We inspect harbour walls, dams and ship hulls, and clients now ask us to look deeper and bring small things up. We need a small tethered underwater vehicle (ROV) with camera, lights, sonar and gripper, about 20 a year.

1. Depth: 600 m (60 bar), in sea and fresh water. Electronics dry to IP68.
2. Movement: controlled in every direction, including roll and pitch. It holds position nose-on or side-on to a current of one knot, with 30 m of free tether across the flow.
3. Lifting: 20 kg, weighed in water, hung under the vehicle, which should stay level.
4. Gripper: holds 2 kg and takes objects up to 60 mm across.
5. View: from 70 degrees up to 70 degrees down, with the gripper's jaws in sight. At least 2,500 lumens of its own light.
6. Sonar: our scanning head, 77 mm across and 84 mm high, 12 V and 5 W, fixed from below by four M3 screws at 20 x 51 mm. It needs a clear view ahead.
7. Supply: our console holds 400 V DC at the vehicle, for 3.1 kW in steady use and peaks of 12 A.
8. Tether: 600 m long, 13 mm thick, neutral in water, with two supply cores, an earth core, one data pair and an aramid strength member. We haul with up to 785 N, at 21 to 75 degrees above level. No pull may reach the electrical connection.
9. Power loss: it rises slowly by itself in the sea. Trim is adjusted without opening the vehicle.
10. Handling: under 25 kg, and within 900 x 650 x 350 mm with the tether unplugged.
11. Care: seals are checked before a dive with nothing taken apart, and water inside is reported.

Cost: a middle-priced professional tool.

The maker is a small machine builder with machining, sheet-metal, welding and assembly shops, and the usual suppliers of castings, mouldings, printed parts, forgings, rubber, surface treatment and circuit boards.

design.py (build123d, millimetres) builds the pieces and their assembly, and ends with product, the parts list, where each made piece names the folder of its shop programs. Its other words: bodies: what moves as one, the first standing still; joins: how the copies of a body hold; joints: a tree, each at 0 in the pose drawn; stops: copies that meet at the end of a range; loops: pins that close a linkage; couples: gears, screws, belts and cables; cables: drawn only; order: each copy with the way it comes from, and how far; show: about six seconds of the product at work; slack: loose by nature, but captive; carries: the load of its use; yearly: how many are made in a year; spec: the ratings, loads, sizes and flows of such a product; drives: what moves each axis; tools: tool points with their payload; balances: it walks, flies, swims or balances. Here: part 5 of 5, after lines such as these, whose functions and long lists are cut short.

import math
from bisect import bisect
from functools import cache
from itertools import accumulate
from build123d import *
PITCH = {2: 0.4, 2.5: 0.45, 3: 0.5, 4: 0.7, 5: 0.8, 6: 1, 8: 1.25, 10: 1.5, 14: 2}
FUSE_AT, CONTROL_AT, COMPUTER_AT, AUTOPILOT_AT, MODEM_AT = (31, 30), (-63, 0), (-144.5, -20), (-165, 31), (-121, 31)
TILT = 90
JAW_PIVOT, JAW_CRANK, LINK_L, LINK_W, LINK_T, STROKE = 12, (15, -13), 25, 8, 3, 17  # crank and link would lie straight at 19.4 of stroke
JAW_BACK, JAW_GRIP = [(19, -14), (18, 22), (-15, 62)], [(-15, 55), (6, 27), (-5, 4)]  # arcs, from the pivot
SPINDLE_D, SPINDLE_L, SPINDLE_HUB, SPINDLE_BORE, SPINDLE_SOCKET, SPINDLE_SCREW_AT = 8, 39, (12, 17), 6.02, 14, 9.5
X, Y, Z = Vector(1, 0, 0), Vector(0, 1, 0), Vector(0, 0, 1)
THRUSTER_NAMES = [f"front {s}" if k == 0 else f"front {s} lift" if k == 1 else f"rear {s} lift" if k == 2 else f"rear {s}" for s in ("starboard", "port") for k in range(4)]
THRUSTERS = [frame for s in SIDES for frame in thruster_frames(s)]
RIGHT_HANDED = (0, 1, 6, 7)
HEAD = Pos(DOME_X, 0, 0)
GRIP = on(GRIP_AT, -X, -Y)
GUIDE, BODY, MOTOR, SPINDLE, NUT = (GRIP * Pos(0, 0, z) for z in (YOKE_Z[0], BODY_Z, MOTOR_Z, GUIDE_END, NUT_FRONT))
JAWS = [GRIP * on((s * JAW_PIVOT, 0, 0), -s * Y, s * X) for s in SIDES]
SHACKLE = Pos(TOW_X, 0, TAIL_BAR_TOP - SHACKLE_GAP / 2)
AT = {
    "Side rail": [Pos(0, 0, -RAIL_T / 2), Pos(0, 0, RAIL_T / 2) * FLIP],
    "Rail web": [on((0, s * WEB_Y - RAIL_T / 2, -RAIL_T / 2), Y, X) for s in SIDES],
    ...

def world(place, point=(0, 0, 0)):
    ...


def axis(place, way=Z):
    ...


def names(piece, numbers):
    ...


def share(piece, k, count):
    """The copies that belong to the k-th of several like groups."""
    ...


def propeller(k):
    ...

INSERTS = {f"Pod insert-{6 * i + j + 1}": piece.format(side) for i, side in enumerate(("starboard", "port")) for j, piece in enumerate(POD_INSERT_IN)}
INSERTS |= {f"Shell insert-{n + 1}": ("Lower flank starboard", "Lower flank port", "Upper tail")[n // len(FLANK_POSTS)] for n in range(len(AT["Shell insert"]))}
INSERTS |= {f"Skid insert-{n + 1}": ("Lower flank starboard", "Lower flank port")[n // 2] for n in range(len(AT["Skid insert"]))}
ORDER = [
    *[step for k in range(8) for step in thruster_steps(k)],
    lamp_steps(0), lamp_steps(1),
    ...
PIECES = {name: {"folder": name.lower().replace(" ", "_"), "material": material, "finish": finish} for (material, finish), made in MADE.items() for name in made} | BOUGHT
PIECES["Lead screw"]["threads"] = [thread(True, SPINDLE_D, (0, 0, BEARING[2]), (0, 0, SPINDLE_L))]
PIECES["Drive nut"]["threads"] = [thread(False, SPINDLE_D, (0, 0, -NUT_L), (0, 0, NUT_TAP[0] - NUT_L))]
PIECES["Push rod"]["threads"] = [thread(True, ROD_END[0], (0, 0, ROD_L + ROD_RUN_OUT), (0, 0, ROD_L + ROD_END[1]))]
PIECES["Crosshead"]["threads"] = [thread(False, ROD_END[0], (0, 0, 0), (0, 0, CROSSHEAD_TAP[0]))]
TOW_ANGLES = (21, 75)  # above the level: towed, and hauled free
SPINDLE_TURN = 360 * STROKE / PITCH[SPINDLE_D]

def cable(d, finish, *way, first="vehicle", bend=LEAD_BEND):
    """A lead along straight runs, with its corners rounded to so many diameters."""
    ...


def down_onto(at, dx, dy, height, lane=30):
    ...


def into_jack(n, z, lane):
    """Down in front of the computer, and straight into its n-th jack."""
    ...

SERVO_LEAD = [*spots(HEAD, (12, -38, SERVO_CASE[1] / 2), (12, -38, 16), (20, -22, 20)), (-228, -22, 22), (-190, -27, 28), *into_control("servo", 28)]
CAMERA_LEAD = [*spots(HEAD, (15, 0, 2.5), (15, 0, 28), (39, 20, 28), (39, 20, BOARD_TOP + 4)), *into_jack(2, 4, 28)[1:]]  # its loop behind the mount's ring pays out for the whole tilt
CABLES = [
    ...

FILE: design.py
    cable(3, "grey plastic", *down_onto(MODEM_AT, 10, 0, 12, 35)[::-1], *into_jack(0, 7, 35)),
    cable(2.5, "black rubber", *down_onto(AUTOPILOT_AT, 14, -8, 6, 34)[::-1], *into_jack(2, 11.5, 34)),
    *[cable(1.2, f"{colour} plastic", *[Vector(p) + Y * 1.3 * k for p in SERVO_LEAD]) for k, colour in enumerate(("black", "red", "white"), -1)],
    cable(2, "black rubber", *CAMERA_LEAD, first="camera"),
]

product = {
    "name": "Tethered eight-thruster ROV with gripper",
    "yearly": 20,
    "pieces": PIECES,
    "bodies": {
        "vehicle": ["Hull tube-1"],
        **{f"{name} rotor": [*[f"{piece}-{k + 1}" for piece in ("Magnet ring", "Rotor bell", "Rotor shaft", "Shaft collar", "Collar screw")], propeller(k), *share("Propeller screw", k, 2)] for k, name in enumerate(THRUSTER_NAMES)},
        "camera": ["Camera cradle-1", "Camera-1", "Servo output-1", *names("Camera screw", 4)],
        "spindle": ["Lead screw-1", "Gearmotor shaft-1", "Coupling screw-1", "Thrust bearing inner-1", "Bearing nut-1"],
        "rod": ["Drive nut-1", "Push rod-1", "Guide screw-1", "Crosshead-1", "Stop buffer-1", *names("Guide shoe", 2), *names("Rod pin", 2), *names("Rod pin clip", 4)],
        **{f"jaw {n}": [f"Jaw-{n}", f"Link pin-{n}"] for n in (1, 2)},
        **{f"link {n}": [f"Jaw link-{n}"] for n in (1, 2)},
        "shackle": ["Shackle-1", "Shackle pin-1"],
    },

    "joins": [
        *[join for k in range(8) for join in ([f"Stator-{k + 1}", f"Stator base-{k + 1}", "glue"], [f"Magnet ring-{k + 1}", f"Rotor bell-{k + 1}", "glue"], [f"Rotor shaft-{k + 1}", f"Rotor bell-{k + 1}", "press"],
                                              *[[bush, f"Stator base-{k + 1}", "press"] for bush in share("Shaft bush", k, 2)])],
        *[[insert, f"{piece}-1", "press"] for insert, piece in INSERTS.items()],  # all inserts are melted in hot
        ["Lamp insert-1", "Front pod starboard-1", "press"], ["Lamp insert-2", "Front pod port-1", "press"],
        *[[f"Cradle liner-{n}", "Hull tube-1", "glue"] for n in range(1, 5)],
        ["Lower foam starboard-1", "Side rail-1", "glue"], ["Lower foam port-1", "Side rail-2", "glue"], ["Rod bush-1", "Rod guide-1", "press"],
        *[[clip, f"Jaw pin-{k + 1}", "snap"] for k in (0, 1) for clip in share("Jaw pin clip", k, 2)], *[[f"Link pin-{n}", f"Jaw-{n}", "press"] for n in (1, 2)],
        *[[clip, f"Rod pin-{k + 1}", "snap"] for k in (0, 1) for clip in share("Rod pin clip", k, 2)], ["Motor plate dowel-1", "Rod guide-1", "press"], ["Camera cradle-1", "Servo output-1", "press"],
        ["Gripper clamp-1", "Gripper housing-1", "clamp"], *[[stuck, "Heat saddle-1", "glue"] for stuck in ("Leak probe-1", *names("Saddle pad", 2))],
        *[[pad, f"Controller bar-{k + 1}", "glue"] for k in (0, 1) for pad in share("Controller pad", k, 4)], ["Stop buffer-1", "Drive nut-1", "glue"], ["Open buffer-1", "Rod guide-1", "glue"],
        ["Crosshead-1", "Push rod-1", "glue"],
    ],
    "joints": [
        *[{"name": name, "type": "hinge", "on": "vehicle", "moves": f"{name} rotor", "at": world(frame), "axis": axis(frame)} for name, frame in zip(THRUSTER_NAMES, THRUSTERS)],
        {"name": "camera tilt", "type": "hinge", "on": "vehicle", "moves": "camera", "at": world(HEAD), "axis": [0, 1, 0], "range": [-TILT, TILT]},
        {"name": "gripper screw", "type": "hinge", "on": "vehicle", "moves": "spindle", "at": world(SPINDLE), "axis": axis(GRIP), "range": [0, SPINDLE_TURN]},
        {"name": "gripper rod", "type": "slide", "on": "vehicle", "moves": "rod", "at": world(NUT), "axis": axis(GRIP), "range": [-STROKE, 0]},
        *[{"name": f"jaw {n}", "type": "hinge", "on": "vehicle", "moves": f"jaw {n}", "at": world(jaw), "axis": axis(jaw, -Z), "range": [0, 39]} for n, jaw in enumerate(JAWS, 1)],
        *[{"name": f"link {n}", "type": "hinge", "on": f"jaw {n}", "moves": f"link {n}", "at": world(link), "axis": axis(link)} for n, link in enumerate(AT["Jaw link"], 1)],
        {"name": "shackle", "type": "hinge", "on": "vehicle", "moves": "shackle", "at": world(SHACKLE), "axis": [0, 0, 1], "slack": True},
    ],
    "loops": [{"between": [f"link {n}", "rod"], "at": world(link, (LINK_L, 0, 0)), "axis": [0, 0, 1]} for n, link in enumerate(AT["Jaw link"], 1)],
    "couples": [{"follows": "gripper rod", "drive": "gripper screw", "ratio": -PITCH[SPINDLE_D] / 360, "between": ["Drive nut-1", "Lead screw-1"]}],
    "stops": [{"joint": "gripper rod", "at": 0, "between": ["Stop buffer-1", "Rod guide-1"]}, {"joint": "gripper rod", "at": -STROKE, "between": ["Crosshead-1", "Open buffer-1"]}],
    "drives": [
        *[{"joint": name, "by": [f"Stator-{k + 1}", f"Magnet ring-{k + 1}"], "rated": 0.5, "peak": 0.7, "speed": 3500 * 6, "brake": False} for k, name in enumerate(THRUSTER_NAMES)],
        {"joint": "camera tilt", "by": ["Servo case-1", "Servo output-1"], "rated": 0.06, "peak": 0.18, "speed": 60, "brake": False},
        {"joint": "gripper screw", "by": ["Gearmotor-1", "Gearmotor shaft-1"], "rated": 0.18, "peak": 0.5, "speed": 450 * 6, "brake": False},
    ],
    "tools": [{"on": "Jaw-1", "at": world(GRIP, (0, 0, 35)), "payload_kg": 2}],
    "balances": True,
    "cables": CABLES,
    "order": ORDER,
    "show": [
        {"light": True, "seconds": 0.5},
        {"move": {**{name: 720 * (1 if k in RIGHT_HANDED else -1) for k, name in enumerate(THRUSTER_NAMES)}, "camera tilt": 45}, "seconds": 1.5, "steady": True},
        {"move": {**{name: 1440 * (1 if k in RIGHT_HANDED else -1) for k, name in enumerate(THRUSTER_NAMES)}, "camera tilt": -50, "gripper screw": SPINDLE_TURN}, "seconds": 1.9, "steady": True},
        {"move": {**{name: 2160 * (1 if k in RIGHT_HANDED else -1) for k, name in enumerate(THRUSTER_NAMES)}, "gripper screw": 0}, "seconds": 1.9, "steady": True},
        {"move": {**{name: 1440 * (1 if k in RIGHT_HANDED else -1) for k, name in enumerate(THRUSTER_NAMES)}, "camera tilt": 0}, "seconds": 1, "steady": True},
    ],
    "carries": [{"on": ["Payload eye-1"], "newtons": 200}],
    "spec": {
        "grams": 20900,
        "volts": 400, "watts": 3100, "ip": 68,  # the hull, lamps and gripper bear 60 bar from outside
        "work": [{"drive": "gripper screw", "by": "motor", "out": "jaw 1", "travel": 37, "newtons": 97 * JAW_BACK[-1][1], "rated": 390}],  # at the cut-off, which leaves this grip at 600 m, where the sea pushes the rod in with 170 N
        "loads": [{"on": "Tail bar-1", "newtons": 785, "way": axis(Rot(0, -angle, 0), X), "at": world(SHACKLE)} for angle in TOW_ANGLES],
    },
}
